Drivers of 1:18 model crawlers steer with a small actuator that is jammed against rocks, splashed, and held hard over for minutes. They need a micro steering servo of the 9 g class with metal gears. It turns to the angle the receiver commands and holds it.

The vehicle's mount has a 23.5 × 12.7 mm window and two M2 screws 27.8 mm apart. Horns are sold separately, up to 15 mm long. They fit a straight spline of 40 teeth, 4.6 mm across and 3 mm long, and are held by an M2 screw. The receiver has three 0.64 mm square pins at 2.54 mm pitch. It supplies 4.8 to 6 V at up to 1.5 A and sends 50 Hz pulses, with 1.5 ms as centre. A blocked servo must not burn out.

The maker moulds and machines small plastic and metal parts. Its gear hobs start at module 0.3, and its plastic moulds hold 0.09 mm.

| Target | Value |
|---|---|
| Volume | 100,000 a year |
| Factory cost | at most US$5 |
| Stall torque at 6 V | 0.22 N m |
| Steady torque | 0.06 N m (0.4 kg on a 15 mm horn) |
| Speed at 6 V | 60° in 0.10 s |
| Travel | at least 160° |
| Lost motion at the shaft | at most 2° |
| Side pull at the shaft tip | 17 N |
| Push while fitting a horn | 50 N |
| Depth below the mounting face | at most 18 mm |
| Height above it, with shaft | at most 16 mm |
| Mass | at most 15 g |
| Environment | −10 to 50 °C, damp, splashes |

---

**What the motor must be geared down to**

Sixty degrees in 0.10 s is 100 rpm at the shaft. A small brushed motor, 10 mm across, 8 mm over its flats and 12 mm long, runs at about 25,000 rpm on 6 V and stalls at 1.47 mN m after the losses in bridge and lead. The ratio therefore has to be near 250. With thin grease I expect 59 % efficiency: 1.47 mN m × 251 × 0.59 = 0.218 N m. Fresh grease may give 70 %, or 0.26 N m, so I size the pieces for that. On a 15 mm horn it is 17 N, the same as the side pull in the brief.

Stall current is 0.85 A, inside the 1.5 A supply. A 15 mm long motor would have more torque, but the body would then reach 18.9 mm below the mount. The 12 mm motor gives 15.9 mm.

**Fitting 251:1 into a 12 mm wide body**

A 23 × 12 mm body passes the window. With 0.9 mm walls it leaves 21.2 × 10.2 mm inside. The motor stands upright at one end and the position sensor, 9 mm wide, at the other. Laid along the body, motor and shaft would take 14.5 mm and leave 6.7 mm beside them, too little for the sensor.

Wheels can be about 9.9 mm across. Three stages would need about 6.3:1 each. A 9-tooth pinion and 57-tooth wheel in that width means module 0.17 and a pinion root of 1.24 mm, which leaves next to no metal round a 1.2 mm pin. Four stages work: 10:48, 12:48, 10:38 and 9:31, together 251:1.

Four stages in a row would put motor and output 23.8 mm apart, more than the room inside. So I stack them alternately on two axes 6.0 mm apart: gears A and C on a fixed pin, gear B and the output on the sensor's axis. The motor is 5.8 mm beyond the pin. Wheel faces grow with torque: 0.8, 1.0, 1.4 and 2.4 mm. If all four were 2.4 mm, the stack would grow by 4 mm and the shaft would stand 18.1 mm above the mount. As drawn it stands 14.1 mm.

The last mesh carries 0.26 N m / 4.65 mm = 56 N. Over 2.4 × 0.3 mm that is 78 MPa, or roughly 230 MPa at the tooth root with a form factor of 3. Hardened 42CrMo4 and 420 yield above 1,000 MPa, so a single stall does not bend the teeth. Fatigue and pitting under repeated stalls have still to be worked out.

Our hobs start at module 0.3. At that module the largest wheel has 31 teeth, and four 31:9 stages reach only 141:1. Metal injection moulding gives modules 0.2 and 0.25, and makes wheel and pinion in one piece with no joint to pay for. Gears A, B and C are 42CrMo4, reamed and hardened. The output gear is 420 stainless, because its spline stands out in the wet.

**Holding the centres**

The wheels have 0.04 mm of backlash. An error of 0.09 mm in centre distance, which is what our moulds hold, would close a mesh by 0.09 × 2 tan 20° = 0.066 mm and jam it. So the seats are moulded undersize, then reamed in one jig for each case half, each axis within a 0.04 mm zone.

The case is PBT with 30 % glass. Nylon swells in the damp and would move the centres. ABS does not fill 0.9 mm walls on our presses. An aluminium case would raise the case's estimated 3.9 g to about 6.9 g and break the mass limit.

**Where the side pull goes**

The output runs in a brass bush in a tower on the top case. Its second bearing is the sensor's hardened 1.4 mm shaft, whose nose sits in the deck 10 mm lower. With horn pull and tooth force in line, the bush carries (17 × 14.7 + 59.5 × 6.5) / 10 = 64 N. That is about 7 MPa in the bore, at only 100 rpm. A ball bearing would have less friction, but the cost aim decides for plain brass.

With the two forces opposed, the sensor's nose takes about 29 N, leaving out gear B's load, which relieves it a little. Its shaft then bends under 29 N × 5.4 mm / 0.27 mm³ = 580 MPa. I therefore put a brass thrust bush in the output gear, on the plain round of the shaft, and start the flat above that point.

A push on the horn passes through this thrust bush to a 2 mm hub on gear B, then to a collar on the deck, after 0.1 mm of travel. The sensor's shaft floats 0.15 mm each way and slides in the output gear at an estimated 25 N, so the sensor sees no more than that. At 50 N the hub sees about 42 MPa.

**Reading the angle**

A 5 kΩ potentiometer with 210° of travel sits directly under the output, so gear play does not enter its reading. A magnet and sensing chip would not wear, but would need a separate lower bearing for the output. The potentiometer brings one with it. A nylon coupling keys its D-shaped shaft to the output gear without play and can slide endwise.

A lug on the output gear meets two ribs in the tower at ±90°. At stall that is 67 N on 1.7 mm², or 39 MPa. The controller stops just short of the ribs.

**Board, lead and closing up**

One board, 19.1 × 9.2 × 0.6 mm, lies under motor and sensor and is soldered straight to their tags and legs, so no wires have to be run between them. A microcontroller times the pulse, reads the potentiometer and drives a 1.8 A bridge. If the shaft is blocked for 2 s, its firmware must cut the drive to 10 %, about 0.5 W.

The three-wire lead leaves through a notch in the bottom cover. A 0.25 mm ridge narrows the notch to 0.95 mm and grips the 1.2 mm wires. The lead ends in a bought three-way plug.

Assembly runs in this order:

1. Press the pinion on the motor, with the shaft backed through the open rear bearing.
2. Fit motor and potentiometer from below. The motor's nose is pressed into the deck and one flat glued to a cross wall; the potentiometer snaps in.
3. From above, add the pin, greased gears A, B and C, and the output gear with its coupling and thrust bush.
4. Run a thin bead of soft sealant that does not set round the middle case's upper rim, then lower the top case with its bush over shaft and pin.
5. Solder the lead to the board, then the board to motor and sensor.
6. Put the same sealant on the cover's rim, in the lead notch and under the screw heads. Close the cover with four M1.2 × 20 screws that form their thread in the top case. Add the label.

For a change of gears the four screws come out and the top case lifts off; seams and screws then need fresh sealant. A change of motor means unsoldering the board and breaking the motor's glue.

**Check against the brief**

- Volume: moulds and bar-turned bushes suit 100,000 a year; the hours for reaming and assembly are not worked out yet.
- Cost: not costed. One-piece moulded gears, plain bushes, a brushed motor and the directly soldered board serve it. Pieces and labour must be priced against the US$5 before release.
- Stall torque: 0.218 N m with thin grease, which rounds to 0.22. There is no margin, and the shaft seal called for below takes torque. The faster winding must make that up; to be tested.
- Steady torque: needs 0.06 N m / (251 × 0.59) = 0.41 mN m from the motor, about a quarter of its stall torque. Heating is to be tested.
- Speed: missed. 25,000 rpm / 251 gives just under 600°/s unloaded, which only rounds to the target and leaves no time for starting. The motor needs a faster winding, worked out with its starting time; stall torque rises with it and may pass the 0.26 N m for which teeth, stop ribs and sensor shaft are sized, so their loads must be worked out again. The stall current rises too and must stay under 1.5 A.
- Travel: met, 180° between stops and slightly less under control.
- Lost motion: estimated at 1.4°; to be tested.
- Side pull: 7 MPa in the bush and 580 MPa in the sensor's shaft. Wear and fatigue are to be tested.
- Push of 50 N: the contact faces carry it, with 42 MPa on brass that yields above 120 MPa and about 7 MPa on the plastic collar; bending of the deck is to be tested.
- Depth and height: met, 15.9 and 14.1 mm. The tower has no room yet for the shaft's ring seal; if it must grow, 1.9 mm is left.
- Mass: 12 g is usual for the class, but the pieces and the lead add up to about 15 g. There is no margin, and the ring seal and a taller tower will add to it, so the steel wheels must lose metal in their webs; to be weighed.
- Window and screws: the 23 × 12 mm body and the 27.8 mm pitch fit. The servo must be tilted to bring its 1.2 mm thick lead past the window's edge; to be tested. The holes are 2.4 mm, the usual clearance hole for M2 screws; at 2.0 mm they would have no nominal clearance.
- Horn, plug and supply: met for the spline, the M2 thread and the 2.54 mm sockets. Following the 50 Hz pulses, with 1.5 ms as centre, is not shown until the firmware exists. The supply covers the 0.85 A at stall, but a reversal at full speed could briefly draw nearly twice that, over 1.5 A. The firmware therefore first shorts the motor in the bridge until it is nearly at rest, which draws nothing from the supply but costs a little time. The 40-tooth spline is 3.2 mm long, because its spaces run out over the lowest 0.2 mm: on a 3 mm spline, a horn toothed over the full 3 mm would stand up to 0.2 mm high.
- Blocked shaft: to be tested. There is no fuse: one that carries the steady current in a hot case need not trip when the shaft is blocked in the cold on 4.8 V. Protection rests on firmware still to be written. If the program hangs, the microcontroller's watchdog resets it, and the bridge's inputs, pulled low, switch the bridge off.
- Environment: missed for splashes, as the shaft is not sealed; damp, heat and cold are to be tested. Soft sealant closes seams, screws and lead notch, where lips and tongues alone would only hinder splashes. It is free of silicone, whose vapour can foul the motor's brushes. The shaft needs a ring seal. Its seat and the height that the tower must gain have to be worked out; its friction takes torque and must be measured.

The model below does not have the faster winding, the ring seal or the lighter wheels yet. All three hold up its release, and so do the pricing and the unwritten firmware.

The fine bores of the gears are not ground after hardening. The first parts must show that they keep their 0.02 mm of play.

design.py (build123d, millimetres) builds the pieces and their assembly, and ends with product, the parts list, where each made piece names the folder of its shop programs. Its other words: bodies: what moves as one, the first standing still; joins: how the copies of a body hold; joints: a tree, each at 0 in the pose drawn; stops: copies that meet at the end of a range; couples: gears, screws, belts and cables; cables: drawn only; order: each copy with the way it comes from, and how far; show: about six seconds of the product at work; part_of: the larger machine; yearly: how many are made in a year; spec: the ratings, loads, sizes and flows of such a product; drives: what moves each axis; tools: tool points with their payload; tolerances: datums, sizes and fits that matter, by piece. Part 1 of 2:

FILE: design.py
"""Micro steering servo of the 9 g class with metal gears."""

from collections import namedtuple
from math import acos, atan2, cos, degrees, pi, radians, sin, tan

from build123d import *


# Case
LENGTH, WIDTH = 23, 12
WALL = 0.9
DRAFT = 0.5
COVER_H, MIDDLE_H, TOP_H, TOWER_H = 5.3, 10.6, 7, 3.9
CORNER_R, TOP_CORNER_R, EDGE_R, TOWER_EDGE_R, BLEND_R = 0.8, 0.4, 0.3, 0.4, 0.2
LARGE_LOBE_D, SMALL_LOBE_D, SMALL_LOBE_X = 11.6, 5.7, -0.7
GATE_X, GATE_MARK_D, GATE_MARK_H = 1.7, 1.3, 0.1  # dimple of the pin gate on the tower
EAR_SPAN, EAR_T, EAR_CORNER_R, EAR_EDGE_R = 32.4, 2.4, 0.5, 0.25
EAR_PITCH, EAR_HOLE_D, EAR_SLOT = 27.8, 2.4, 1.1  # 9 g class mounting: two M2 screws beside a 23.5 x 12.7 window
LABEL_X, LABEL_L, LABEL_W, LABEL_R, LABEL_T, LABEL_GAP = -7.4, 5.9, 10, 0.7, 0.15, 0.3
RELIEF, RELIEF_H = 2.6, 0.4  # corners of the base, sunk for the screw heads
FIT = 0.05  # play a side where the case parts locate each other
LEAD_IN = 0.3
TONGUE_X, TONGUE_L, TONGUE_T, TONGUE_H = 1.5, 13, 0.4, 0.7
LIP_T, LIP_H, LIP_END, LIP_SIDES = 0.75, 0.8, 5.2, ((-6.1, 4), (7.5, 1.2))  # side lips as (x, length)
RIB_T, ROOM_R, FLOOR_R = 0.75, 0.45, 0.25
LEDGE_XS, LEDGE_W, LEDGE_GAP = (-4.5, 6.5), 0.8, 0.15
CROSS_WALL_H, MOTOR_ROOM_D, GLUE_GAP = 6, 10.4, 0.1  # the draft leaves 0.11 round the can at the deck
POT_PAD, CRADLE_H, CRADLE_REACH, CRUSH = 0.5, 2.8, 1.2, 0.04  # the potentiometer's seat: a pad under the deck and six crush ribs
CRADLE_X, CRADLE_Y = 2.7, 2.8
COLLAR_BORE_D, COLLAR_D, COLLAR_GAP = 3.3, 4.9, 0.25
NOTCH_DRAFT, GRIP_W, GRIP_H = 5, 0.5, 0.25

# Case screws
SCREW_X, SCREW_Y = 10, 4.5
SCREW_D, SCREW_L, SCREW_PITCH, SCREW_THREAD, SCREW_HEAD_D = 1.2, 20, 0.25, 6, 2
SCREW_CLEAR_D, SCREW_PILOT_D, SCREW_PILOT_DEPTH = 1.3, 1.05, 5.5
CHANNEL_W, COLUMN_R, PILOT_COLUMN_R, HEAD_BOSS_Z = 1.5, 1.45, 1.25, 2

# Gear train, 251:1 in four greased spur stages
# Seats 0.04 apart or together, 0.03 of play and 0.015 of heat leave each mesh a contact ratio of 1.1 at the widest, and backlash at the closest.
Gear = namedtuple("Gear", "module teeth shift backlash width addendum dedendum", defaults=(1, 1.25))
PRESSURE_ANGLE, SHIFT, BACKLASH = 20, 0.4, 0.04
LONG, DEEP = 1.1, 1.35  # the two fine stages have longer wheel teeth, and deeper pinion roots to clear them
MOTOR_PINION, WHEEL_A = Gear(0.2, 10, SHIFT, 0, 1.5, dedendum=DEEP), Gear(0.2, 48, -SHIFT, BACKLASH, 0.8, addendum=LONG)
PINION_A, WHEEL_B = Gear(0.2, 12, SHIFT, 0, 1.7, dedendum=DEEP), Gear(0.2, 48, -SHIFT, BACKLASH, 1, addendum=LONG)
PINION_B, WHEEL_C = Gear(0.25, 10, SHIFT, 0, 2), Gear(0.25, 38, -SHIFT, BACKLASH, 1.4)
PINION_C, OUTPUT_WHEEL = Gear(0.3, 9, SHIFT, 0, 3.2), Gear(0.3, 31, -SHIFT, BACKLASH, 2.4)
PINION_PRESS, PIN_PRESS, NOSE_PRESS, BUSH_PRESS, COUPLING_PRESS = 0.015, 0.01, 0.02, 0.02, 0.1  # interference on the diameter
KEY_PRESS = 0.04  # interference on the flat and the round of the potentiometer's shaft, which slides at about 25 N
END_PLAY, THRUST_PLAY, GEAR_PLAY, BREAK, TAPER, BORE_LEAD = 0.1, 0.05, 0.02, 0.1, 0.1, 0.08
PIN_D, PIN_L, PIN_BOSS_D, THRUST_D, THRUST_H = 1.2, 12, 2.7, 2.4, 0.2
GEAR_B_HUB_D = 2
LUG_W, LUG_H, LUG_R, STOP_RIB_T, STOP_GAP = 1.4, 1.15, 4.8, 1.2, 0.2  # under 40 MPa of pressure on a rib at stall
SEAT_POSITION, SEAT_BAND = 0.04, 0.01  # zone in which each axis lies; over and under on each seat's diameter
POCKET_BAND = 0.035  # over and under on the moulded sizes of the coupling and of the output gear's pocket
TRAVEL = 90  # each way from neutral

# Output shaft. It stands on two bearings 10 apart: the bush in the tower (60 N at stall, 6 MPa on its seat) and the potentiometer's nose
# in the deck (25 N, 7 MPa). The hardened shaft between them is plain round where it bends most (500 MPa at stall, 120 at the steady load).
OUTPUT_X = 5.5
SPLINE_D, SPLINE_ROOT_D, SPLINE_TEETH, SPLINE_L, SPLINE_LAND = 4.6, 4.2, 40, 3.2, 0.4  # horn spline; the land is a share of its pitch
SPLINE_RUN_OUT = 0.2  # at the foot; it leaves the 3 that a horn needs
HORN_SCREW_D, HORN_SCREW_PITCH, HORN_SINK_D = 2, 0.4, 2.6  # M2 horn screw
HORN_THREAD_L, HORN_DRILL_L = 4, 4.6
SPLINE_HOLE_D = 4.9
BUSH_BORE_D, BUSH_D, BUSH_L, BUSH_RING_D, BUSH_LIP, BUSH_CHAMFER, JOURNAL_PLAY = 4.7, 5.8, 2, 7.4, 0.5, 0.2, 0.03
HUB_D, HUB_H = 5.6, 1.2
THRUST_BUSH_D, THRUST_BUSH_L = 3.8, 1.9
COUPLING_D, COUPLING_FLAT, COUPLING_L, POCKET_DEPTH = 3.2, 1.3, 1.3, 3.3
KEY_DEPTH, TIP_GAP, TIP_ROOM_D = 3.4, 0.3, 2.4  # how far the potentiometer's shaft reaches into the output gear, and the room left over it
TOWER_ROOM_D, PINION_ROOM_D = 10, 4

# Motor
MOTOR_D, MOTOR_FLATS, MOTOR_L, MOTOR_CAP_L, CAN_T = 10, 8, 12, 1.6, 0.3
MOTOR_NOSE_D, MOTOR_BOSS_D, MOTOR_NOSE_H, MOTOR_SHAFT_D, MOTOR_SHAFT_L = 3.6, 2.8, 0.8, 1, 2.5
ARMATURE_D, ARMATURE_L, AIR_GAP, COMMUTATOR_D, UNIT_PLAY, ROTOR_FLOAT = 6.6, 6, 0.2, 1.8, 0.01, 0.05
TAG_Y, TAG_W, TAG_T, TAG_L, TAG_HOLE_D, TAG_POINT = 3.2, 0.7, 0.2, 1.3, 1.1, 0.2

# Potentiometer
POT_W, POT_H, POT_NOSE_D, POT_JOURNAL_D, WIPER_D, WIPER_T, TRACK_T = 9, 3.4, 3, 1.8, 6, 0.6, 0.6
POT_SHAFT_D, POT_FLAT = 1.4, 0.5
POT_FLOAT, POT_LEDGE, WIPER_GAP = 0.15, 0.6, 0.4  # the shaft floats further each way than the output gear, and stops on a ledge of the body
HOOK_W, HOOK_T, HOOK_BARB, HOOK_HEAD, HOOK_SLIT, HOOK_ROOT = 2, 0.5, 0.35, 0.8, 0.5, 2.6
LEG_X, LEG_PITCH, LEG_W, LEG_TIP_W, LEG_T, LEG_HOLE_D = 1.5, 2.5, 1.3, 0.5, 0.25, 0.85

# Control board
BOARD_X0, BOARD_X1, BOARD_W, BOARD_T, BOARD_CUTS, BOARD_HOLE_D = -10.1, 9, 9.2, 0.6, (2.1, 1.4), 3
PAD_X, PAD_PITCH, PAD_HOLE_D = 7.9, 1.6, 0.6

# Lead and JR plug: three sockets at 2.54 for 0.64 square pins
WIRE_D, LEAD_SPLAY = 1.2, 15
PLUG_AT, PLUG_TURN = (-7.2, -17.6, 0), -20
PLUG_L, PLUG_W, PLUG_H, PLUG_KEY, PLUG_PITCH = 13.7, 7.6, 2.5, 0.35, 2.54
BAND_L, BAND_W, BAND_H = 4.9, 7.8, 2.7
PLUG_NOSE, PLUG_MARK_X, PLUG_MARK_D = 0.25, -3, 1
ENTRY, FUNNEL, FUNNEL_L = 0.9, 1.8, 0.5
CAVITY, CAVITY_L, WINDOW_X, WINDOW_L, LANCE_W, LANCE_SLIT = 1.7, 12.7, -7.6, 1.2, 1.2, 0.25
SOCKET_L, CRIMP_L, CRIMP_X, CONTACT_T = 4.6, 1.5, -2.2, 0.2


def pitch_d(gear):
    return gear.module * gear.teeth


def tip_d(gear):
    return gear.module * (gear.teeth + 2 * (gear.shift + gear.addendum))


def root_d(gear):
    return gear.module * (gear.teeth + 2 * (gear.shift - gear.dedendum))


def meshed(gear, facing, mate, mate_turn):
    """The turn that sets a gear's teeth between its mate's; the mate lies in the direction facing."""
    passed = (facing + 180 - mate_turn) * mate.teeth / 360
    return (facing - (0.5 - passed) * 360 / gear.teeth) % (360 / gear.teeth)


# Places along the case
PIN_X = OUTPUT_X - (pitch_d(PINION_C) + pitch_d(OUTPUT_WHEEL)) / 2
MOTOR_X = PIN_X - (pitch_d(MOTOR_PINION) + pitch_d(WHEEL_A)) / 2
CROSS_WALL_X = MOTOR_X + MOTOR_FLATS / 2 + GLUE_GAP + WALL / 2
ROOM_L, ROOM_W = LENGTH - 2 * WALL, WIDTH - 2 * WALL
SCREWS = [(i * SCREW_X, j * SCREW_Y) for i in (-1, 1) for j in (-1, 1)]
MOTOR_END_SCREWS, LEAD_END_SCREWS = SCREWS[:2], SCREWS[2:]

# Heights above the base
SEAM_Z = COVER_H + MIDDLE_H
DECK_Z = SEAM_Z + TOP_H
ROOF_Z = DECK_Z + TOWER_H - WALL
MOTOR_Z = SEAM_Z - WALL
POT_Z = MOTOR_Z - POT_PAD
BOARD_Z = MOTOR_Z - MOTOR_L
LEAD_Z = COVER_H - WIRE_D / 2
PIN_Z = ROOF_Z - 2 * END_PLAY - PIN_L
GEAR_A_Z = SEAM_Z + THRUST_H + END_PLAY
GEAR_C_Z = GEAR_A_Z + WHEEL_A.width + PINION_A.width + END_PLAY
PIN_BOSS_Z = GEAR_C_Z + WHEEL_C.width + PINION_C.width + END_PLAY
BUSH_Z = DECK_Z + TOWER_H - BUSH_LIP - BUSH_L
OUTPUT_Z = BUSH_Z - END_PLAY - HUB_H - OUTPUT_WHEEL.width
GEAR_B_Z = OUTPUT_Z - THRUST_PLAY - THRUST_H - PINION_B.width - WHEEL_B.width
MOTOR_PINION_Z = MOTOR_Z + MOTOR_SHAFT_L - MOTOR_PINION.width
JOURNAL_D, PIN_BORE_D, POT_BORE_D = BUSH_BORE_D - JOURNAL_PLAY, PIN_D + GEAR_PLAY, POT_SHAFT_D + GEAR_PLAY
MOTOR_SEAT_D, POT_SEAT_D, PIN_SEAT_D, BUSH_SEAT_D = MOTOR_NOSE_D - NOSE_PRESS, POT_NOSE_D - NOSE_PRESS, PIN_D - PIN_PRESS, BUSH_D - BUSH_PRESS
THRUST_SEAT_D, POCKET_D, COUPLING_BORE_D = THRUST_BUSH_D - BUSH_PRESS, COUPLING_D - COUPLING_PRESS, POT_SHAFT_D + COUPLING_PRESS - KEY_PRESS
JOURNAL_TOP = DECK_Z + TOWER_H - OUTPUT_Z
SHAFT_L = JOURNAL_TOP + SPLINE_L

# Turns of the gears with the output at neutral
TURN_C = meshed(PINION_C, 0, OUTPUT_WHEEL, 0)
TURN_B = meshed(PINION_B, 180, WHEEL_C, TURN_C)
TURN_A = meshed(PINION_A, 0, WHEEL_B, TURN_B)
TURN_MOTOR = meshed(MOTOR_PINION, 0, WHEEL_A, TURN_A)

UP = (Align.CENTER, Align.CENTER, Align.MIN)
DOWN = (Align.CENTER, Align.CENTER, Align.MAX)


def level(z):
    return Plane.XY.offset(z)


def polar(r, angle):
    return r * cos(angle), r * sin(angle)


def top_edges(shape):
    return shape.faces().sort_by(Axis.Z)[-1].outer_wire().edges()


def half_section(points):
    """A turned piece's section from (diameter, z) corners, ready to revolve about Z."""
    with BuildSketch(Plane.XZ) as section:
        Polygon(*[(d / 2, z) for d, z in points], align=None)
    return section.sketch


def tooth_outline(gear):
    """An involute spur gear in plan, with a tooth on +X."""
    pressure = radians(PRESSURE_ANGLE)
    base, root, tip = pitch_d(gear) / 2 * cos(pressure), root_d(gear) / 2, tip_d(gear) / 2
    thickness = gear.module * (pi / 2 + 2 * gear.shift * tan(pressure)) - gear.backlash
    start, step = max(base, root), 2 * pi / gear.teeth

    def flank(r, tooth, side):
        roll = acos(min(base / r, 1))
        return polar(r, tooth * step + side * (thickness / pitch_d(gear) + tan(pressure) - pressure - tan(roll) + roll))

    edges = []
    for n in range(gear.teeth):
        for side in (-1, 1):
            edges.append(Edge.make_three_point_arc(*[flank(r, n, side) for r in (start, 0.6 * start + 0.4 * tip, tip)]))
            if root < base:
                edges.append(Edge.make_line(flank(root, n, side), flank(base, n, side)))
        edges.append(Edge.make_three_point_arc(flank(tip, n, -1), polar(tip, n * step), flank(tip, n, 1)))
        edges.append(Edge.make_three_point_arc(flank(root, n, 1), polar(root, (n + 0.5) * step), flank(root, n + 1, -1)))
    return Face(Wire(edges))


def d_shape(d, flat):
    """A circle with one flat on its -X side."""
    with BuildSketch() as shape:
        Circle(d / 2)
        with Locations((-flat, 0)):
            Rectangle(d, d, align=(Align.MAX, Align.CENTER), mode=Mode.SUBTRACT)
    return shape.sketch


def lower_room():
    """The room for motor, potentiometer and board at the lower seam. It follows the motor at one end, where two screws lie in open channels, and passes the other two."""
    with BuildSketch() as room:
        with Locations((MOTOR_X, 0)):
            Circle(MOTOR_ROOM_D / 2)
            Rectangle(LENGTH, ROOM_W, align=(Align.MIN, Align.CENTER))
        Rectangle(ROOM_L, WIDTH, mode=Mode.INTERSECT)
        with Locations(*LEAD_END_SCREWS):
            Circle(COLUMN_R, mode=Mode.SUBTRACT)
        fillet([v for v in room.vertices() if v.X > 0], ROOM_R)
        for x, y in MOTOR_END_SCREWS:
            SlotCenterPoint(((x + MOTOR_X) / 2, y / 2), (x, y), CHANNEL_W)
    return room.sketch


def gear_chamber():
    with BuildSketch() as chamber:
        Rectangle(ROOM_L, ROOM_W)
        with Locations(*SCREWS):
            Circle(PILOT_COLUMN_R, mode=Mode.SUBTRACT)
        fillet(chamber.vertices(), ROOM_R)
    return chamber.sketch


def pocket(plan, depth):
    """A moulded room from z = 0 up, with draft and a rounded floor."""
    with BuildPart() as room:
        extrude(plan, amount=depth, taper=DRAFT)
        fillet(top_edges(room), FLOOR_R)
    return room.part


def ears():
    with BuildPart() as plate:
        with BuildSketch():
            RectangleRounded(EAR_SPAN, WIDTH, EAR_CORNER_R)
        extrude(amount=EAR_T, taper=DRAFT)
        with BuildSketch():  # screw holes, slotted to the tips
            with PolarLocations(EAR_PITCH / 2, 2):
                Circle(EAR_HOLE_D / 2)
                Rectangle(EAR_SPAN - EAR_PITCH, EAR_SLOT, align=(Align.MIN, Align.CENTER))
        extrude(amount=EAR_T, mode=Mode.SUBTRACT)
        fillet([e for e in plate.edges() if abs(abs(e.center().Y) - EAR_SLOT / 2) < 1e-3 and abs(e.tangent_at(0.5).Z) > 0.9], EDGE_R)
        fillet(top_edges(plate), EAR_EDGE_R)
    return plate.part


def gear_box():
    with BuildPart() as box:
        with BuildSketch():
            RectangleRounded(LENGTH, WIDTH, TOP_CORNER_R)
        extrude(amount=TOP_H, taper=DRAFT)
        fillet(top_edges(box), EDGE_R)
    return box.part


def tower():
    height = TOWER_H + WALL / 2
    with BuildPart() as lobes:
        for x, d in ((OUTPUT_X, LARGE_LOBE_D), (SMALL_LOBE_X, SMALL_LOBE_D)):
            with Locations((x, 0, TOP_H - WALL / 2)):
                Cone(d / 2, d / 2 - height * tan(radians(DRAFT)), height, align=UP)
        fillet([e for e in lobes.edges() if abs(e.center().Y) > 1 and abs(e.tangent_at(0.5).Z) > 0.9], EDGE_R)
        fillet(top_edges(lobes), TOWER_EDGE_R)
    return lobes.part


def cove(foot):
    """Section of the blend where a wall at x = foot rises from z = 0."""
    with BuildSketch(Plane.XZ) as section:
        with Locations((foot, 0)):
            Rectangle(2 * BLEND_R, 2 * BLEND_R)
        with Locations((foot + BLEND_R, BLEND_R)):
            Circle(BLEND_R, mode=Mode.SUBTRACT)
    return section.sketch


def blends():
    """The blends at the foot of the tower, as far as the deck is flat, and at the roots of the ears."""
    sunk = WALL * tan(radians(DRAFT))
    lobes = [(x, cove(d / 2 - sunk)) for x, d in ((OUTPUT_X, LARGE_LOBE_D), (SMALL_LOBE_X, SMALL_LOBE_D))]
    root = cove(LENGTH / 2 - (EAR_T + 2 * BLEND_R) * tan(radians(DRAFT)))
    with BuildPart() as coves:
        for x, section in lobes:
            revolve(Pos(x, 0, TOP_H) * section, Axis((x, 0, 0), (0, 0, 1)))
        Box(LENGTH - 2 * TOP_CORNER_R, WIDTH - 2 * TOP_CORNER_R, 2 * TOP_H, align=UP, mode=Mode.INTERSECT)
        for turn in (0, 180):
            extrude(Location((0, 0, EAR_T), (0, 0, turn)) * root, amount=WIDTH / 2 - TOP_CORNER_R - FIT, both=True)
    return coves.part


def make_top_case(seat_stock=0):
    ceiling, roof, boss, seat = TOP_H - WALL, ROOF_Z - SEAM_Z, PIN_BOSS_Z - SEAM_Z, BUSH_Z + END_PLAY - SEAM_Z
    skin, chamber = (gear_box(), ears(), tower(), blends()), pocket(gear_chamber(), ceiling)
    wheel_room = pocket(Circle(TOWER_ROOM_D / 2), roof - ceiling + 2 * FLOOR_R)
    with BuildPart() as top:
        for body in skin:
            add(body)
        with BuildSketch(level(TOP_H)):  # label recess
            with Locations((LABEL_X, 0)):
                RectangleRounded(LABEL_L + 2 * LABEL_GAP, LABEL_W + 2 * LABEL_GAP, BLEND_R)
        extrude(amount=-LABEL_T, mode=Mode.SUBTRACT)
        with Locations((GATE_X, 0, TOP_H + TOWER_H)):
            Cone(GATE_MARK_D / 2 - GATE_MARK_H, GATE_MARK_D / 2, GATE_MARK_H, align=DOWN, mode=Mode.SUBTRACT)
        add(chamber, mode=Mode.SUBTRACT)
        with Locations((OUTPUT_X, 0, ceiling - 2 * FLOOR_R)):
            add(wheel_room, mode=Mode.SUBTRACT)
        with BuildSketch(level(ceiling)):  # room for the last pinion
            with Locations((PIN_X, 0)):
                Circle(PINION_ROOM_D / 2)
                Rectangle(PINION_ROOM_D / 2, PINION_ROOM_D, align=(Align.MIN, Align.CENTER))
        extrude(amount=boss + THRUST_H - ceiling, mode=Mode.SUBTRACT)
        with Locations((PIN_X, 0, boss)):  # upper socket of the gear pin
            Cylinder(PIN_BOSS_D / 2, roof - boss, align=UP)
        with Locations(Location((PIN_X, 0, boss), (180, 0, 0))):
            CounterSinkHole((PIN_D - seat_stock) / 2, PIN_D / 2 + TAPER, roof - boss, 40)
        with BuildSketch(level(roof)):  # stop ribs and the skirt that backs them
            with Locations((OUTPUT_X, 0)):
                Circle(BUSH_RING_D / 2)
            with Locations((OUTPUT_X - LUG_W / 2, 0)):
                Rectangle(STOP_RIB_T, WIDTH, align=(Align.MAX, Align.CENTER))
                Rectangle(WIDTH, WIDTH, align=(Align.MAX, Align.CENTER), mode=Mode.INTERSECT)
            with Locations((OUTPUT_X, 0)):
                Circle(TOWER_ROOM_D / 2 + WALL / 3, mode=Mode.INTERSECT)
                Circle(BUSH_D / 2 + TAPER, mode=Mode.SUBTRACT)
        extrude(amount=OUTPUT_Z + OUTPUT_WHEEL.width + STOP_GAP - ROOF_Z)
        with Locations((OUTPUT_X, 0, roof)):  # seat of the bush
            Cylinder(BUSH_RING_D / 2, roof - seat, align=DOWN)
            Cylinder(SPLINE_HOLE_D / 2, WALL, align=UP, mode=Mode.SUBTRACT)
        with Locations(Location((OUTPUT_X, 0, seat), (180, 0, 0))):
            CounterSinkHole((BUSH_SEAT_D - seat_stock) / 2, BUSH_SEAT_D / 2 + TAPER, BUSH_L - END_PLAY, 40)
        with Locations(*SCREWS):  # pilot holes
            lean = SCREW_PILOT_DEPTH / 2 * tan(radians(DRAFT))
            Cone(SCREW_PILOT_D / 2 + lean, SCREW_PILOT_D / 2 - lean, SCREW_PILOT_DEPTH, align=UP, mode=Mode.SUBTRACT)
            Cone(SCREW_CLEAR_D / 2, SCREW_PILOT_D / 2, SCREW_PITCH, align=UP, mode=Mode.SUBTRACT)
    return top.part


def lips():
    """Lips on the middle case that centre the top case; they leave out the wheels, hooks and screws."""
    with BuildPart() as rim:
        Box(ROOM_L - 2 * FIT, ROOM_W - 2 * FIT, LIP_H, align=UP)
        chamfer(top_edges(rim), LEAD_IN)
        Box(ROOM_L - 2 * (FIT + LIP_T), ROOM_W - 2 * (FIT + LIP_T), LIP_H, align=UP, mode=Mode.SUBTRACT)
        with BuildSketch():
            Rectangle(LENGTH, LIP_END)
            for x, length in LIP_SIDES:
                with Locations((x, 0)):
                    Rectangle(length, WIDTH)
        extrude(amount=LIP_H, mode=Mode.INTERSECT)
    return rim.part


def deck_openings(seat_stock):
    """Seats for the noses of motor and potentiometer, windows for the potentiometer's hooks, and holes over the screws' channels."""
    with BuildSketch() as openings:
        with Locations((MOTOR_X, 0)):
            Circle((MOTOR_SEAT_D - seat_stock) / 2)
        with Locations((OUTPUT_X, 0)):
            Circle((POT_SEAT_D - seat_stock) / 2)
            with GridLocations(0, POT_W - HOOK_T - HOOK_SLIT, 1, 2):
                Rectangle(HOOK_W + 2 * FIT, HOOK_T + HOOK_SLIT + 2 * FIT)
        with Locations(*MOTOR_END_SCREWS):
            Circle(SCREW_CLEAR_D / 2)
    return openings.sketch


def crush_rib(reach):
    """A rib that hangs from z = 0 and runs along +X; its round crest stands CRUSH into what passes at x = 0."""
    with BuildPart() as rib:
        with BuildSketch():
            with Locations((reach / 2 - CRUSH, 0)):
                SlotOverall(reach, RIB_T)
        extrude(amount=-CRADLE_H)
        chamfer(rib.faces().sort_by(Axis.Z)[0].edges(), FLOOR_R)
    return rib.part


def cradle():
    """Six ribs that grip the potentiometer's body against turning and rocking: on its flat sides, on its back, and on its round from the screws' columns."""
    back = OUTPUT_X - POT_W / 2
    short, long = crush_rib(CRADLE_REACH), crush_rib(back - CROSS_WALL_X + RIB_T / 3)
    with BuildPart() as ribs:
        for side in (-1, 1):
            column = atan2(side * SCREW_Y, SCREW_X - OUTPUT_X)
            with Locations(Location((CRADLE_X, side * POT_W / 2), side * 90), Pos(OUTPUT_X, 0) * Location(polar(POT_W / 2, column), degrees(column))):
                add(short)
            with Locations(Location((back, side * CRADLE_Y), 180)):
                add(long)
    return ribs.part


def make_middle_case(seat_stock=0):
    deck, pad = MOTOR_Z - COVER_H, POT_Z - COVER_H
    room, rim, openings, ribs = pocket(lower_room(), deck), lips(), deck_openings(seat_stock), cradle()
    with BuildPart() as middle:
        with BuildSketch():
            RectangleRounded(LENGTH, WIDTH, CORNER_R)
        extrude(amount=MIDDLE_H, taper=DRAFT)
        add(room, mode=Mode.SUBTRACT)
        with Locations((TONGUE_X, 0)):  # rebates for the cover's tongues
            Box(TONGUE_L + 2 * FIT, ROOM_W + 2 * (TONGUE_T + FIT), TONGUE_H + 0.1, align=UP, mode=Mode.SUBTRACT)
        with BuildSketch(level(deck)):  # cross wall to which the motor's flat is glued
            with Locations((CROSS_WALL_X, 0)):
                Rectangle(WALL, ROOM_W + WALL / 2)
        extrude(amount=-CROSS_WALL_H, taper=DRAFT)
        with Locations((CROSS_WALL_X, 0, pad)):  # pad on which the potentiometer seats
            Box(ROOM_L / 2 - CROSS_WALL_X, ROOM_W, POT_PAD, align=(Align.MIN, Align.CENTER, Align.MIN))
        with Locations((0, 0, pad)):
            add(ribs)
        with Locations((PIN_X, 0, deck)):  # lower socket of the gear pin
            Cylinder(PIN_BOSS_D / 2, MOTOR_Z - PIN_Z + WALL, align=DOWN)
        with Locations((PIN_X, 0, MIDDLE_H)):
            Cylinder(THRUST_D / 2, THRUST_H, align=UP)
        with Locations((PIN_X, 0, MIDDLE_H + THRUST_H)):
            CounterSinkHole((PIN_SEAT_D - seat_stock) / 2, PIN_D / 2 + TAPER, SEAM_Z + THRUST_H - PIN_Z, 40)
        with BuildSketch(level(MIDDLE_H)):  # collar under gear B, open toward gear A; a push on the output reaches it through thrust bush and gear B after 0.1
            with Locations((OUTPUT_X, 0)):
                Circle(COLLAR_D / 2)
                Circle(COLLAR_BORE_D / 2, mode=Mode.SUBTRACT)
            with Locations((PIN_X, 0)):
                Circle(tip_d(WHEEL_A) / 2 + COLLAR_GAP, mode=Mode.SUBTRACT)
        extrude(amount=GEAR_B_Z - THRUST_PLAY - SEAM_Z)
        with BuildSketch(level(pad)):
            add(openings)
        extrude(amount=MIDDLE_H - pad, mode=Mode.SUBTRACT)
        with Locations((0, 0, MIDDLE_H)):
            add(rim)
        with BuildSketch(level(MIDDLE_H / 2)) as waists:  # screw holes, cored from both sides
            with Locations(*LEAD_END_SCREWS):
                Circle(SCREW_CLEAR_D / 2)
        extrude(waists.sketch, amount=MIDDLE_H / 2, both=True, taper=-DRAFT, mode=Mode.SUBTRACT)
    return middle.part


def lead_notch(x, length):
    """The way of the flat lead through the cover's end wall, from x on."""
    with BuildPart() as notch:
        with BuildSketch(Plane.YZ.offset(x)):
            with Locations((0, COVER_H - WIRE_D)):
                Trapezoid(3 * WIRE_D + 2 * WIRE_D * tan(radians(NOTCH_DRAFT)), WIRE_D, 90 - NOTCH_DRAFT, rotation=180, align=(Align.CENTER, Align.MAX))
        extrude(amount=length)
    return notch.part


def make_bottom_cover():
    room, notch = pocket(lower_room(), COVER_H - WALL), lead_notch(ROOM_L / 2 - WALL, 3 * WALL)
    with BuildPart() as cover:
        with BuildSketch(level(COVER_H)):
            RectangleRounded(LENGTH, WIDTH, CORNER_R)
        extrude(amount=-COVER_H, taper=DRAFT)
        fillet(cover.faces().sort_by(Axis.Z)[0].edges(), EDGE_R / 2)
        with Locations(Location((0, 0, COVER_H), (180, 0, 0))):
            add(room, mode=Mode.SUBTRACT)
        with Locations(*[(x, y, WALL) for x, y in MOTOR_END_SCREWS]):  # bosses that close the channels over the screw heads
            Cylinder(COLUMN_R - FIT, HEAD_BOSS_Z - WALL, align=UP)
        with BuildSketch():  # corner reliefs
            with GridLocations(LENGTH, WIDTH, 2, 2):
                RectangleRounded(2 * RELIEF, 2 * RELIEF, SCREW_HEAD_D / 2)
        extrude(amount=RELIEF_H, mode=Mode.SUBTRACT)
        with BuildSketch(Plane.YZ.offset(TONGUE_X)):  # tongues
            inner, outer, top = ROOM_W / 2, ROOM_W / 2 + TONGUE_T, COVER_H + TONGUE_H
            Polygon((inner, COVER_H), (outer, COVER_H), (outer, top - LEAD_IN), (outer - TAPER, top), (inner, top), align=None)
            mirror(about=Plane.YZ)
        extrude(amount=TONGUE_L / 2, both=True)
        with BuildSketch(level(WALL)):  # ledges that catch the board in a knock
            with Locations(*[(x, 0) for x in LEDGE_XS]):
                with GridLocations(0, ROOM_W - LEDGE_W / 2, 1, 2):
                    Rectangle(RIB_T, 1.5 * LEDGE_W)
        extrude(amount=BOARD_Z - BOARD_T - LEDGE_GAP - WALL)
        add(notch, mode=Mode.SUBTRACT)
        with Locations((LENGTH / 2 - WALL / 2, 0, COVER_H - WIRE_D)):  # ridge that bites into the lead's insulation
            Box(GRIP_W, 4 * WIRE_D, GRIP_H, align=UP)
        with BuildSketch(level(RELIEF_H)):
            with Locations(*SCREWS):
                Circle(SCREW_CLEAR_D / 2)
        extrude(amount=COVER_H - RELIEF_H, taper=-DRAFT, mode=Mode.SUBTRACT)
    return cover.part


def make_label():
    with BuildPart() as label:
        with BuildSketch():
            RectangleRounded(LABEL_L, LABEL_W, LABEL_R)
        extrude(amount=LABEL_T)
    return label.part


def spur(gear):
    outline = tooth_outline(gear)
    with BuildPart() as teeth:
        extrude(outline, amount=gear.width, dir=(0, 0, 1))
    return teeth.part


def stacked(*gears):
    """Spur gears in one piece, one on the other."""
    rings, z = [spur(gear) for gear in gears], 0
    with BuildPart() as stack:
        for gear, ring in zip(gears, rings):
            with Locations((0, 0, z)):
                add(ring)
            z += gear.width
    return stack.part


def bored(blank, bore_d):
    with BuildPart() as gear:
        add(blank)
        with Locations(Rotation(180, 0, 0)):
            CounterSinkHole(bore_d / 2, bore_d / 2 + BORE_LEAD, counter_sink_angle=90)
    return gear.part


def make_motor_pinion():
    return bored(spur(MOTOR_PINION), MOTOR_SHAFT_D - PINION_PRESS)


def make_gear_a():
    return bored(stacked(WHEEL_A, PINION_A), PIN_BORE_D)


def gear_b_blank():
    teeth = stacked(WHEEL_B, PINION_B)
    with BuildPart() as gear:
        add(teeth)
        with Locations((0, 0, WHEEL_B.width + PINION_B.width)):  # plain hub on which the thrust bush bears
            Cylinder(GEAR_B_HUB_D / 2, THRUST_H, align=UP)
    return gear.part


def make_gear_b():
    return bored(gear_b_blank(), POT_BORE_D)


def make_gear_c():
    return bored(stacked(WHEEL_C, PINION_C), PIN_BORE_D)


def spline_outline():
    step = 2 * pi / SPLINE_TEETH
    tooth = ((SPLINE_ROOT_D, -0.42), (SPLINE_D, -SPLINE_LAND / 2), (SPLINE_D, SPLINE_LAND / 2), (SPLINE_ROOT_D, 0.42))
    return [polar(d / 2, (n + share) * step) for n in range(SPLINE_TEETH) for d, share in tooth]


def keyed_bore(d, flat, depth):
    """A D-shaped room from z = 0 up, with a lead-in at its mouth."""
    key = d_shape(d, flat)
    with BuildPart() as bore:
        extrude(key, amount=depth)
        Cone(d / 2 + BORE_LEAD, flat - TAPER, 1.5 * LEAD_IN, align=UP)
    return bore.part


def coupling_pocket():
    """From below: the seat of the thrust bush, the coupling's pocket, and room over the tip of the potentiometer's shaft."""
    key = keyed_bore(POCKET_D, COUPLING_FLAT - COUPLING_PRESS / 2, POCKET_DEPTH - THRUST_BUSH_L)
    with BuildPart() as room:
        Cylinder(THRUST_SEAT_D / 2, THRUST_BUSH_L, align=UP)
        Cone(THRUST_SEAT_D / 2 + BORE_LEAD, THRUST_SEAT_D / 2, BREAK, align=UP)
        with Locations((0, 0, THRUST_BUSH_L)):
            add(key)
        Cylinder(TIP_ROOM_D / 2, KEY_DEPTH + TIP_GAP, align=UP)
    return room.part


def coupling_bore():
    """A push fit on the flat; the round closes on the shaft when the coupling is pressed into its pocket."""
    return keyed_bore(COUPLING_BORE_D, POT_FLAT - KEY_PRESS, COUPLING_L)


def make_sensor_coupling():
    """Nylon sleeve that keys the potentiometer's shaft to the output gear without play, and lets it slide endwise"""
    outside, key = d_shape(COUPLING_D, COUPLING_FLAT), coupling_bore()
    with BuildPart() as coupling:
        extrude(outside, amount=COUPLING_L)
        chamfer(top_edges(coupling), LEAD_IN / 2)
        add(key, mode=Mode.SUBTRACT)
    return coupling.part


def output_blank(journal_stock=0, face_stock=0):
    """The output gear before its horn end is bored, with any stock on journal and top face."""
    wheel, key = spur(OUTPUT_WHEEL), coupling_pocket()
    with BuildPart() as output:
        add(wheel)
        with Locations((0, 0, OUTPUT_WHEEL.width)):  # thrust hub
            Cylinder(HUB_D / 2, HUB_H, align=UP)
        with BuildSketch(level(OUTPUT_WHEEL.width)):  # stop lug
            Circle(LUG_R)
            Rectangle(LUG_R, LUG_W, align=(Align.MIN, Align.CENTER), mode=Mode.INTERSECT)
        extrude(amount=LUG_H)
        Cylinder(JOURNAL_D / 2 + journal_stock, JOURNAL_TOP, align=UP)
        with BuildSketch(level(JOURNAL_TOP)):  # horn spline
            Polygon(*spline_outline(), align=None)
        extrude(amount=SPLINE_L + face_stock)
        with Locations((0, 0, JOURNAL_TOP)):  # the spaces run out at the spline's foot
            Cone((SPLINE_D - FIT) / 2, (SPLINE_ROOT_D - FIT) / 2, SPLINE_RUN_OUT, align=UP)
        add(key, mode=Mode.SUBTRACT)
    return output.part


def make_output_gear():
    blank = output_blank()
    tip = half_section([(SPLINE_D - 2 * BREAK, SHAFT_L), (SPLINE_D + 2 * BREAK, SHAFT_L - 2 * BREAK), (SPLINE_D + 2 * BREAK, SHAFT_L)])
    with BuildPart() as output:
        add(blank)
        revolve(tip, Axis.Z, mode=Mode.SUBTRACT)
        with Locations((0, 0, SHAFT_L)):  # M2 for the horn screw
            Hole((HORN_SCREW_D - HORN_SCREW_PITCH) / 2, HORN_DRILL_L)
            CounterSinkHole(HORN_SCREW_D / 2, HORN_SINK_D / 2, HORN_THREAD_L, 90)
    return output.part


def bush_blank(d, length):
    """Outside of a bush as (diameter, z)."""
    return [(d - 2 * TAPER, 0), (d, BUSH_CHAMFER), (d, length - BUSH_CHAMFER), (d - 2 * TAPER, length)]


def bush(d, length, bore_d):
    section = half_section([(bore_d, BORE_LEAD), (bore_d + 2 * BORE_LEAD, 0), *bush_blank(d, length), (bore_d, length)])
    with BuildPart() as sleeve:
        revolve(section, Axis.Z)
    return sleeve.part


def make_output_bush():
    return bush(BUSH_D, BUSH_L, BUSH_BORE_D)


def make_thrust_bush():
    """The output gear's thrust face over gear B. It takes the side load on the round of the potentiometer's shaft (190 MPa at its ends at stall), so that the coupling only keys it"""
    return bush(THRUST_BUSH_D, THRUST_BUSH_L, POT_BORE_D)


def make_gear_pin():
    with BuildPart() as pin:
        Cylinder(PIN_D / 2, PIN_L, align=UP)
        chamfer(pin.edges().filter_by(GeomType.CIRCLE), BREAK)
    return pin.part


def make_case_screw():
    with BuildPart() as screw:
        Cylinder(SCREW_HEAD_D / 2, RELIEF_H, align=UP)
        fillet(top_edges(screw), RELIEF_H / 3)
        Cylinder(SCREW_D / 2, SCREW_L, align=DOWN)
        chamfer(screw.faces().sort_by(Axis.Z)[0].edges(), SCREW_PITCH / 2)
        with BuildSketch(level(RELIEF_H)):  # cross recess
            Rectangle(SCREW_D, SCREW_PITCH)
            Rectangle(SCREW_PITCH, SCREW_D)
        extrude(amount=-0.75 * RELIEF_H, mode=Mode.SUBTRACT)
    return screw.part


def motor_outline(inset=0):
    with BuildSketch() as outline:
        Circle(MOTOR_D / 2 - inset)
        Rectangle(MOTOR_FLATS - 2 * inset, MOTOR_D, mode=Mode.INTERSECT)
    return outline.sketch


def make_motor_can():
    outside, length = motor_outline(), MOTOR_L - MOTOR_CAP_L
    with BuildPart() as can:
        extrude(outside, amount=-length)
        fillet(top_edges(can), CAN_T)
        Cylinder(MOTOR_NOSE_D / 2, MOTOR_NOSE_H, align=UP)
        chamfer(top_edges(can), 2 * BREAK)
        with Locations((0, 0, -length)):  # bore between the magnets
            Cylinder(ARMATURE_D / 2 + AIR_GAP, length - 2 * CAN_T, align=UP, mode=Mode.SUBTRACT)
        Hole(MOTOR_SHAFT_D / 2 + UNIT_PLAY)
    return can.part


def make_motor_end_cap():
    outside = motor_outline()
    with BuildPart() as cap:
        extrude(outside, amount=MOTOR_CAP_L)
        Cylinder(MOTOR_BOSS_D / 2, MOTOR_NOSE_H, align=DOWN)  # pilot of the board
        chamfer(cap.faces().sort_by(Axis.Z)[0].edges(), LEAD_IN)
        with Locations((0, 0, MOTOR_CAP_L)):  # brush chamber, and the rear bearing, open so that an anvil can back the shaft
            Hole(COMMUTATOR_D, MOTOR_CAP_L / 2)
            Hole(MOTOR_SHAFT_D / 2 + UNIT_PLAY)
        with GridLocations(0, 2 * TAG_Y, 1, 2):  # pointed solder tags of the brushes
            Box(TAG_W, TAG_T, TAG_L, align=DOWN)
        chamfer(cap.edges().filter_by(Axis.Y).group_by(Axis.Z)[0], TAG_POINT)
    return cap.part


def make_motor_rotor():
    core_z = -(MOTOR_L - MOTOR_CAP_L - ARMATURE_L) / 2
    with BuildPart() as rotor:
        with Locations((0, 0, MOTOR_SHAFT_L)):
            Cylinder(MOTOR_SHAFT_D / 2, MOTOR_SHAFT_L + MOTOR_L + MOTOR_NOSE_H, align=DOWN)
        chamfer(top_edges(rotor), BREAK)
        with BuildSketch(level(core_z)):  # three poles
            Circle(ARMATURE_D / 2)
            with PolarLocations(ARMATURE_D / 2, 3):
                Rectangle(ARMATURE_D / 2, MOTOR_SHAFT_D, mode=Mode.SUBTRACT)
        extrude(amount=-ARMATURE_L)
        with Locations((0, 0, -2 * CAN_T - ROTOR_FLOAT)):  # spacer and commutator
            Cylinder(COMMUTATOR_D / 2, MOTOR_L - MOTOR_CAP_L / 2 - 2 * CAN_T - 2 * ROTOR_FLOAT, align=DOWN)
    return rotor.part


def potentiometer_outline():
    with BuildSketch() as plan:
        Circle(POT_W / 2)
        Rectangle(POT_W / 2, POT_W, align=(Align.MAX, Align.CENTER))
        fillet(plan.vertices().group_by(Axis.X)[0], POT_W / 10)
        Rectangle(HOOK_W, POT_W)
    return plan.sketch


def make_potentiometer_body():
    plan, seat, chamber = potentiometer_outline(), SEAM_Z - POT_Z, WIPER_GAP + WIPER_T + POT_FLOAT
    with BuildPart() as body:
        extrude(plan, amount=-POT_H)
        Cylinder(POT_NOSE_D / 2, seat, align=UP)
        chamfer(top_edges(body), 2 * BREAK)
        with GridLocations(0, POT_W, 1, 2):  # room for the hooks to spring
            Box(HOOK_W + 2 * HOOK_SLIT, 2 * (HOOK_T + HOOK_SLIT), HOOK_ROOT, align=DOWN, mode=Mode.SUBTRACT)
        with BuildSketch(Plane.YZ):  # the barbs slope, and draw the body against its pad
            back, face, tip = POT_W / 2 - HOOK_T, POT_W / 2, seat + HOOK_HEAD
            Polygon((back, -HOOK_ROOT), (face, -HOOK_ROOT), (face, seat - FIT / 2), (face + HOOK_BARB, seat + FIT), (face - BREAK, tip), (back, tip), align=None)
            mirror(about=Plane.YZ)
        extrude(amount=HOOK_W / 2, both=True)
        with Locations((0, 0, -POT_H)):  # chamber of the wiper
            Cylinder(WIPER_D / 2 + AIR_GAP, chamber, align=UP, mode=Mode.SUBTRACT)
        with Locations((0, 0, seat)):  # bearing, with the ledge that stops the shaft both ways
            CounterBoreHole(POT_SHAFT_D / 2 + UNIT_PLAY, POT_JOURNAL_D / 2 + UNIT_PLAY, seat + POT_H - chamber - POT_LEDGE)
    return body.part


def make_potentiometer_track():
    """The plate that carries the carbon track and closes the body, with its three pointed legs."""
    plan, board = potentiometer_outline(), BOARD_Z - POT_Z + POT_H
    with BuildPart() as track:
        extrude(plan, amount=-TRACK_T)
        Hole(POT_SHAFT_D / 2 + UNIT_PLAY)
        with BuildSketch(Plane.YZ.offset(LEG_X - OUTPUT_X)):
            side = [(LEG_TIP_W / 2 - TAG_POINT, board - TAG_L), (LEG_TIP_W / 2, board - TAG_L + 2 * TAG_POINT), (LEG_TIP_W / 2, board + LEG_W),
                    (LEG_W / 2, board + 2 * LEG_W), (LEG_W / 2, -TRACK_T)]
            with GridLocations(LEG_PITCH, 0, 3, 1):
                Polygon(*side, *[(-y, z) for y, z in side[::-1]], align=None)
        extrude(amount=LEG_T / 2, both=True)
    return track.part


def make_potentiometer_shaft():
    carrier, journal_top = WIPER_GAP - POT_H, GEAR_B_Z - 2 * POT_FLOAT - POT_Z
    shoulder = carrier + WIPER_T + POT_LEDGE + 2 * POT_FLOAT
    key_z, tip = OUTPUT_Z + THRUST_BUSH_L - BREAK - POT_Z, OUTPUT_Z + KEY_DEPTH - POT_Z
    with BuildPart() as shaft:
        with Locations((0, 0, tip)):
            Cylinder(POT_SHAFT_D / 2, tip + POT_H + TRACK_T, align=DOWN)
        chamfer(top_edges(shaft), 2 * BREAK, TAPER)
        with Locations((0, 0, shoulder)):  # journal in the body
            Cylinder(POT_JOURNAL_D / 2, journal_top - shoulder, align=UP)
        with Locations((0, 0, carrier)):  # wiper carrier
            Cylinder(WIPER_D / 2, WIPER_T, align=UP)
        with BuildSketch(Plane.XZ):  # the flat runs out in a radius
            with Locations((-POT_FLAT, key_z)):
                RectangleRounded(POT_SHAFT_D, KEY_DEPTH, LEAD_IN, align=(Align.MAX, Align.MIN))
        extrude(amount=POT_SHAFT_D, both=True, mode=Mode.SUBTRACT)
    return shaft.part


def board_outline():
    edge, (motor_cut, lead_cut) = BOARD_W / 2, BOARD_CUTS
    side = [(BOARD_X0, edge - motor_cut), (BOARD_X0 + motor_cut, edge), (BOARD_X1 - lead_cut, edge), (BOARD_X1, edge - lead_cut)]
    return [(x, -y) for x, y in side] + side[::-1]


def make_control_board():
    with BuildPart() as board:
        with BuildSketch():
            Polygon(*board_outline(), align=None)
            with Locations((MOTOR_X, 0)):
                Circle(BOARD_HOLE_D / 2, mode=Mode.SUBTRACT)
            for x, pitch, count, d in ((MOTOR_X, 2 * TAG_Y, 2, TAG_HOLE_D), (LEG_X, LEG_PITCH, 3, LEG_HOLE_D), (PAD_X, PAD_PITCH, 3, PAD_HOLE_D)):
                with Locations((x, 0)):
                    with GridLocations(0, pitch, 1, count):
                        Circle(d / 2, mode=Mode.SUBTRACT)
        extrude(amount=BOARD_T)
    return board.part


def make_plug_housing():
    back = (Align.MAX, Align.CENTER, Align.MIN)
    with BuildPart() as plug:
        Box(PLUG_L, PLUG_W, PLUG_H, align=back)
        chamfer(plug.edges().filter_by(Axis.X).group_by(Axis.Z)[-1], PLUG_KEY)
        chamfer(plug.faces().sort_by(Axis.X)[0].edges(), PLUG_NOSE)
        Box(BAND_L, BAND_W, BAND_H, align=back)
        with Locations((PLUG_MARK_X, 0, BAND_H)):  # dimple of the gate
            Cylinder(PLUG_MARK_D / 2, GATE_MARK_H, align=DOWN, mode=Mode.SUBTRACT)
        for way in (-1, 0, 1):
            with Locations((0, way * PLUG_PITCH, PLUG_H / 2)):
                Box(CAVITY_L, CAVITY, CAVITY, align=(Align.MAX, Align.CENTER, Align.CENTER), mode=Mode.SUBTRACT)
                Box(2 * PLUG_L, ENTRY, ENTRY, mode=Mode.SUBTRACT)
            for depth, size in ((0, FUNNEL), (FUNNEL_L, ENTRY)):
                with BuildSketch(Plane.YZ.offset(depth - PLUG_L)):
                    with Locations((way * PLUG_PITCH, PLUG_H / 2)):
                        Rectangle(size, size)
            loft(mode=Mode.SUBTRACT)
        with BuildSketch():  # a latch under each contact
            with GridLocations(0, PLUG_PITCH, 1, 3):
                with Locations((WINDOW_X - WINDOW_L, 0)):
                    Rectangle(WINDOW_L - WINDOW_X - BAND_L, LANCE_W + 2 * LANCE_SLIT, align=(Align.MIN, Align.CENTER))
                with Locations((WINDOW_X, 0)):
                    Rectangle(-WINDOW_X, LANCE_W, align=(Align.MIN, Align.CENTER), mode=Mode.SUBTRACT)
        extrude(amount=PLUG_H / 2, mode=Mode.SUBTRACT)
    return plug.part


def make_socket_contact():
    ahead, floor = (Align.MIN, Align.CENTER, Align.CENTER), -CAVITY / 2
    with BuildPart() as contact:
        with Locations((-CAVITY_L, 0)):  # socket
            Box(SOCKET_L, CAVITY, CAVITY, align=ahead)
            Box(SOCKET_L, ENTRY, ENTRY, align=ahead, mode=Mode.SUBTRACT)
        with Locations((-CAVITY_L, 0, floor + CONTACT_T / 2)):  # spine
            Box(CAVITY_L + CRIMP_X, ENTRY, CONTACT_T, align=ahead)
        with Locations((WINDOW_X - WINDOW_L / 2, 0, floor)):  # barb behind the latch
            Box(WINDOW_L, ENTRY, 1.5 * CONTACT_T, align=DOWN)
        with BuildSketch(Plane.YZ.offset(CRIMP_X)):  # crimp on the insulation
            Circle(WIRE_D / 2 + CONTACT_T)
            Circle(WIRE_D / 2, mode=Mode.SUBTRACT)
        extrude(amount=-CRIMP_L)
        with Locations((CRIMP_X - 2 * CRIMP_L, 0, floor)):  # crimp on the strands
            Box(CRIMP_L, WIRE_D, WIRE_D, align=UP)
    return contact.part


PLUG = Location(PLUG_AT, (0, 0, PLUG_TURN))

# Middle of the flat lead, 170 long, as (x, y, z, heading, roll); it stands on edge in its loop
LEAD = [(16, 0, LEAD_Z, 0, 0), (24, 0, 3.6, 0, 0), (32, -0.2, 2.9, -2, 0), (48, -1.1, 2.7, -3, 0), (62, -3.5, 2.4, -22, 45), (72, -12, 2, -65, 90),
        (72, -25, 2, -115, 90), (61, -33, 1.9, -170, 110), (44, -31.3, 1.4, -193, 160), (25.4, -27, 1.25, -194, 180), (14, -24.2, 1.25, -192, 180),
        (7.6, -22.8, 1.25, -199, 180), (2, -20.4, 1.25, -198, 180), (-2.2, -19.3, 1.25, -196, 180)]


def wire(way, finish):
    """One wire of the lead: from its hole in the board in one bend of R4 to the notch, and on to its contact."""
    route = [["case", [PAD_X, way * PAD_PITCH, BOARD_Z + WIRE_D / 2], [1, -way / 4, 1]], ["case", [ROOM_L / 2, way * WIRE_D, LEAD_Z], [1, 0, 0]], ["case", [LENGTH / 2 + 1, way * WIRE_D, LEAD_Z], [1, 0, 0]]]
    for (x, y, z, heading, roll), after in zip(LEAD, LEAD[1:] + LEAD[-1:]):
        ahead = Vector(*polar(1, radians(heading)), min(0, after[2] - z) / 12)
        across = Vector(*polar(cos(radians(roll)), radians(heading + 90)), sin(radians(roll)))
        route.append(["case", list(Vector(x, y, z) + across * way * WIRE_D), list(ahead)])
    for x, spread, splay in ((0, PLUG_PITCH - CONTACT_T, LEAD_SPLAY), (CRIMP_X - CRIMP_L, PLUG_PITCH, 0)):
        route.append(["case", list((PLUG * Pos(x, way * spread, PLUG_H / 2)).position), [*polar(-1, radians(PLUG_TURN - way * splay)), 0]])
    return {"d": WIRE_D, "finish": finish, "through": route}

if __name__ == "__main__":
    screw, contact = make_case_screw(), make_socket_contact()
    assembly = Compound(children=[
        Location((0, 0, COVER_H)) * make_middle_case(),  # Middle case-1
        Location((0, 0, SEAM_Z)) * make_top_case(),  # Top case-1
        Location((0, 0, 0)) * make_bottom_cover(),  # Bottom cover-1
        Location((LABEL_X, 0, DECK_Z - LABEL_T)) * make_label(),  # Label-1
        *[Location((x, y, RELIEF_H), (180, 0, 0)) * screw for x, y in SCREWS],  # Case screw
        Location((MOTOR_X, 0, MOTOR_Z)) * make_motor_can(),  # Motor can-1
        Location((MOTOR_X, 0, BOARD_Z)) * make_motor_end_cap(),  # Motor end cap-1
        Location((MOTOR_X, 0, MOTOR_Z)) * make_motor_rotor(),  # Motor rotor-1
        Location((MOTOR_X, 0, MOTOR_PINION_Z), (0, 0, TURN_MOTOR)) * make_motor_pinion(),  # Motor pinion-1
        Location((PIN_X, 0, PIN_Z)) * make_gear_pin(),  # Gear pin-1
        Location((PIN_X, 0, GEAR_A_Z), (0, 0, TURN_A)) * make_gear_a(),  # Gear A-1
        Location((OUTPUT_X, 0, GEAR_B_Z), (0, 0, TURN_B)) * make_gear_b(),  # Gear B-1
        Location((PIN_X, 0, GEAR_C_Z), (0, 0, TURN_C)) * make_gear_c(),  # Gear C-1
        Location((OUTPUT_X, 0, OUTPUT_Z)) * make_output_gear(),  # Output gear-1
        Location((OUTPUT_X, 0, OUTPUT_Z + POCKET_DEPTH - COUPLING_L)) * make_sensor_coupling(),  # Sensor coupling-1
        Location((OUTPUT_X, 0, OUTPUT_Z)) * make_thrust_bush(),  # Thrust bush-1
        Location((OUTPUT_X, 0, BUSH_Z)) * make_output_bush(),  # Output bush-1
        Location((OUTPUT_X, 0, POT_Z)) * make_potentiometer_body(),  # Potentiometer body-1
        Location((OUTPUT_X, 0, POT_Z)) * make_potentiometer_shaft(),  # Potentiometer shaft-1
        Location((OUTPUT_X, 0, POT_Z - POT_H)) * make_potentiometer_track(),  # Potentiometer track-1
        Location((0, 0, BOARD_Z), (180, 0, 0)) * make_control_board(),  # Control board-1
        PLUG * make_plug_housing(),  # Plug housing-1
        *[PLUG * Pos(0, way * PLUG_PITCH, PLUG_H / 2) * contact for way in (-1, 0, 1)],  # Socket contact
    ])

MOTOR = "brushed DC motor 10 x 8 x 12, three poles, 6 V, 26000 rpm, stall 1.55 mN m at 0.85 A, open rear bearing"
POTENTIOMETER = "servo potentiometer 9 mm, 5k linear, 210 deg, hardened D shaft 1.4 with 0.3 end float"
JR_PLUG = "JR servo lead with plug, 3 crimp sockets at 2.54, DC power input and signal, 6 V 3 A"
Z = [0, 0, 1]
BELOW = [0, 0, -1]
SHAFT_TIP = [OUTPUT_X, 0, OUTPUT_Z + SHAFT_L]
SEAT = {"position": SEAT_POSITION, "size": [-SEAT_BAND, SEAT_BAND]}
MOULDED = {"size": [-POCKET_BAND, POCKET_BAND]}

product = {
    "name": "Micro steering servo, 9 g class, metal gears",
    "yearly": 100000,
    "part_of": "1:18 model crawler",
    "pieces": {
        # Such a case is usually ABS, which would not fill these walls. PBT, from a hot polished mould, like ABS keeps the gears' centres in the damp
        "Top case": {"folder": "top_case", "material": "PBT-GF30", "finish": "#17181a gloss plastic"},
        "Middle case": {"folder": "middle_case", "material": "PBT-GF30", "finish": "#17181a gloss plastic"},
        "Bottom cover": {"folder": "bottom_cover", "material": "PBT-GF30", "finish": "#17181a gloss plastic"},
        "Label": {"folder": "label", "material": "PET", "finish": "#1f6fc0 plastic"},
        # Such gears are usually hobbed, brass wheels on steel pinions; no hob here is under module 0.3: moulded steel
        "Motor pinion": {"folder": "motor_pinion", "material": "alloy steel 42CrMo4", "finish": "steel"},
        "Gear A": {"folder": "gear_a", "material": "alloy steel 42CrMo4", "finish": "steel"},
        "Gear B": {"folder": "gear_b", "material": "alloy steel 42CrMo4", "finish": "steel"},
        "Gear C": {"folder": "gear_c", "material": "alloy steel 42CrMo4", "finish": "steel"},
        "Output gear": {"folder": "output_gear", "material": "stainless steel 420", "finish": "stainless steel"},
        "Sensor coupling": {"folder": "sensor_coupling", "material": "PA6", "finish": "white plastic"},
        "Output bush": {"folder": "output_bush", "material": "brass C360", "finish": "brass"},
        "Thrust bush": {"folder": "thrust_bush", "material": "brass C360", "finish": "brass"},
        "Control board": {"folder": "control_board", "material": "FR4", "finish": "green"},
        "Gear pin": {"bought": "hardened and ground dowel pin 1.2 x 12, 60 HRC", "material": "bearing steel 100Cr6", "finish": "steel", "grams": 0.11},
        "Case screw": {"bought": "thread-forming micro screw M1.2 x 20, wafer head, cross recess", "material": "zinc steel", "finish": "zinc steel", "grams": 0.18,
                       "threads": [{"male": True, "d": SCREW_D, "pitch": -SCREW_PITCH, "from": [0, 0, SCREW_THREAD - SCREW_L], "to": [0, 0, -SCREW_L]}]},
        # Magnets, winding, brushes, wiper and the potentiometer's own stops lie inside bought units and are not drawn
        "Motor can": {"bought": MOTOR, "material": "steel, nickel plated", "finish": "nickel", "grams": 2.1},
        "Motor end cap": {"bought": MOTOR, "material": "nylon with tinned bronze tags", "finish": "black plastic", "grams": 0.2},
        "Motor rotor": {"bought": MOTOR, "material": "steel", "finish": "steel", "grams": 1.2},
        "Potentiometer body": {"bought": POTENTIOMETER, "material": "PA6", "finish": "#2fa866 plastic", "grams": 0.3},
        "Potentiometer shaft": {"bought": POTENTIOMETER, "material": "stainless steel 420", "finish": "steel", "grams": 0.22},
        "Potentiometer track": {"bought": POTENTIOMETER, "material": "carbon film on laminate, tinned brass legs", "finish": "tin", "grams": 0.13},
        "Plug housing": {"bought": JR_PLUG, "material": "PA6", "finish": "#2a2b2d matt plastic", "grams": 0.17},
        "Socket contact": {"bought": JR_PLUG, "material": "phosphor bronze", "finish": "tin", "grams": 0.06},
    },
    "bodies": {
        "case": ["Middle case-1"],
        "output": ["Output gear-1", "Sensor coupling-1", "Thrust bush-1", "Potentiometer shaft-1"],
        "gear C": ["Gear C-1"],
        "gear B": ["Gear B-1"],
        "gear A": ["Gear A-1"],
        "rotor": ["Motor rotor-1", "Motor pinion-1"],
    },
    "joins": [
        ["Motor pinion-1", "Motor rotor-1", "press"],
        ["Sensor coupling-1", "Output gear-1", "press"],
        ["Potentiometer shaft-1", "Sensor coupling-1", "press"],  # a push fit on the flat, which slides endwise and comes apart for a change of gears
        ["Thrust bush-1", "Output gear-1", "press"],  # knurled, in its moulded seat; the bore is sized last, by the mandrel that presses it in
        ["Output bush-1", "Top case-1", "press"],  # plain, a light press in its reamed seat; the tower's lip and the gear's hub shut it in
        ["Gear pin-1", "Middle case-1", "press"],  # a light press that stands the pin up; the top case's blind socket shuts it in
        ["Motor can-1", "Middle case-1", "press"],  # its nose alone sets the first mesh
        ["Motor can-1", "Middle case-1", "glue"],
        ["Potentiometer body-1", "Middle case-1", "press"],  # nose and crush ribs
        ["Potentiometer body-1", "Middle case-1", "snap"],
        # The motor's tags and the potentiometer's legs are drawn as part of cap and track
        ["Motor end cap-1", "Control board-1", "solder"],
        ["Potentiometer track-1", "Control board-1", "solder"],
        ["Label-1", "Top case-1", "glue"],
    ],
    "joints": [
        {"name": "output", "type": "hinge", "on": "case", "moves": "output", "at": [OUTPUT_X, 0, BUSH_Z], "axis": Z, "range": [-TRAVEL, TRAVEL]},
        {"name": "gear C", "type": "hinge", "on": "case", "moves": "gear C", "at": [PIN_X, 0, GEAR_C_Z], "axis": Z},
        {"name": "gear B", "type": "hinge", "on": "case", "moves": "gear B", "at": [OUTPUT_X, 0, GEAR_B_Z], "axis": Z},
        {"name": "gear A", "type": "hinge", "on": "case", "moves": "gear A", "at": [PIN_X, 0, GEAR_A_Z], "axis": Z},
        {"name": "rotor", "type": "hinge", "on": "case", "moves": "rotor", "at": [MOTOR_X, 0, MOTOR_Z], "axis": Z},
    ],
    # The controller keeps the shaft just short of its stops; the range is given from stop to stop
    "stops": [{"joint": "output", "at": end, "between": ["Output gear-1", "Top case-1"]} for end in (-TRAVEL, TRAVEL)],
    "couples": [
        {"follows": "gear C", "drive": "output", "ratio": -OUTPUT_WHEEL.teeth / PINION_C.teeth, "between": ["Gear C-1", "Output gear-1"]},
        {"follows": "gear B", "drive": "gear C", "ratio": -WHEEL_C.teeth / PINION_B.teeth, "between": ["Gear B-1", "Gear C-1"]},
        {"follows": "gear A", "drive": "gear B", "ratio": -WHEEL_B.teeth / PINION_A.teeth, "between": ["Gear A-1", "Gear B-1"]},
        {"follows": "rotor", "drive": "gear A", "ratio": -WHEEL_A.teeth / MOTOR_PINION.teeth, "between": ["Motor pinion-1", "Gear A-1"]},
    ],
    # At 6 V, less the drop in bridge and lead: 1.47 mN m x 251 gives 0.22 N m at stall with 59 % (thin grease; 0.26 with 70 %), and 25000 rpm gives just under 600 degrees/s unloaded. That leaves no time for starting, so the speed is missed until the motor has a faster winding.
    "drives": [{"joint": "output", "by": ["Motor can-1", "Motor rotor-1"], "rated": 0.06, "peak": 0.22, "speed": 600, "brake": False}],
    # The payload is the steady pull of the steering link on a 15 mm horn, which is sold apart; it stands on the shaft's tip here
    "tools": [{"on": "Output gear-1", "at": SHAFT_TIP, "payload_kg": 0.4}],
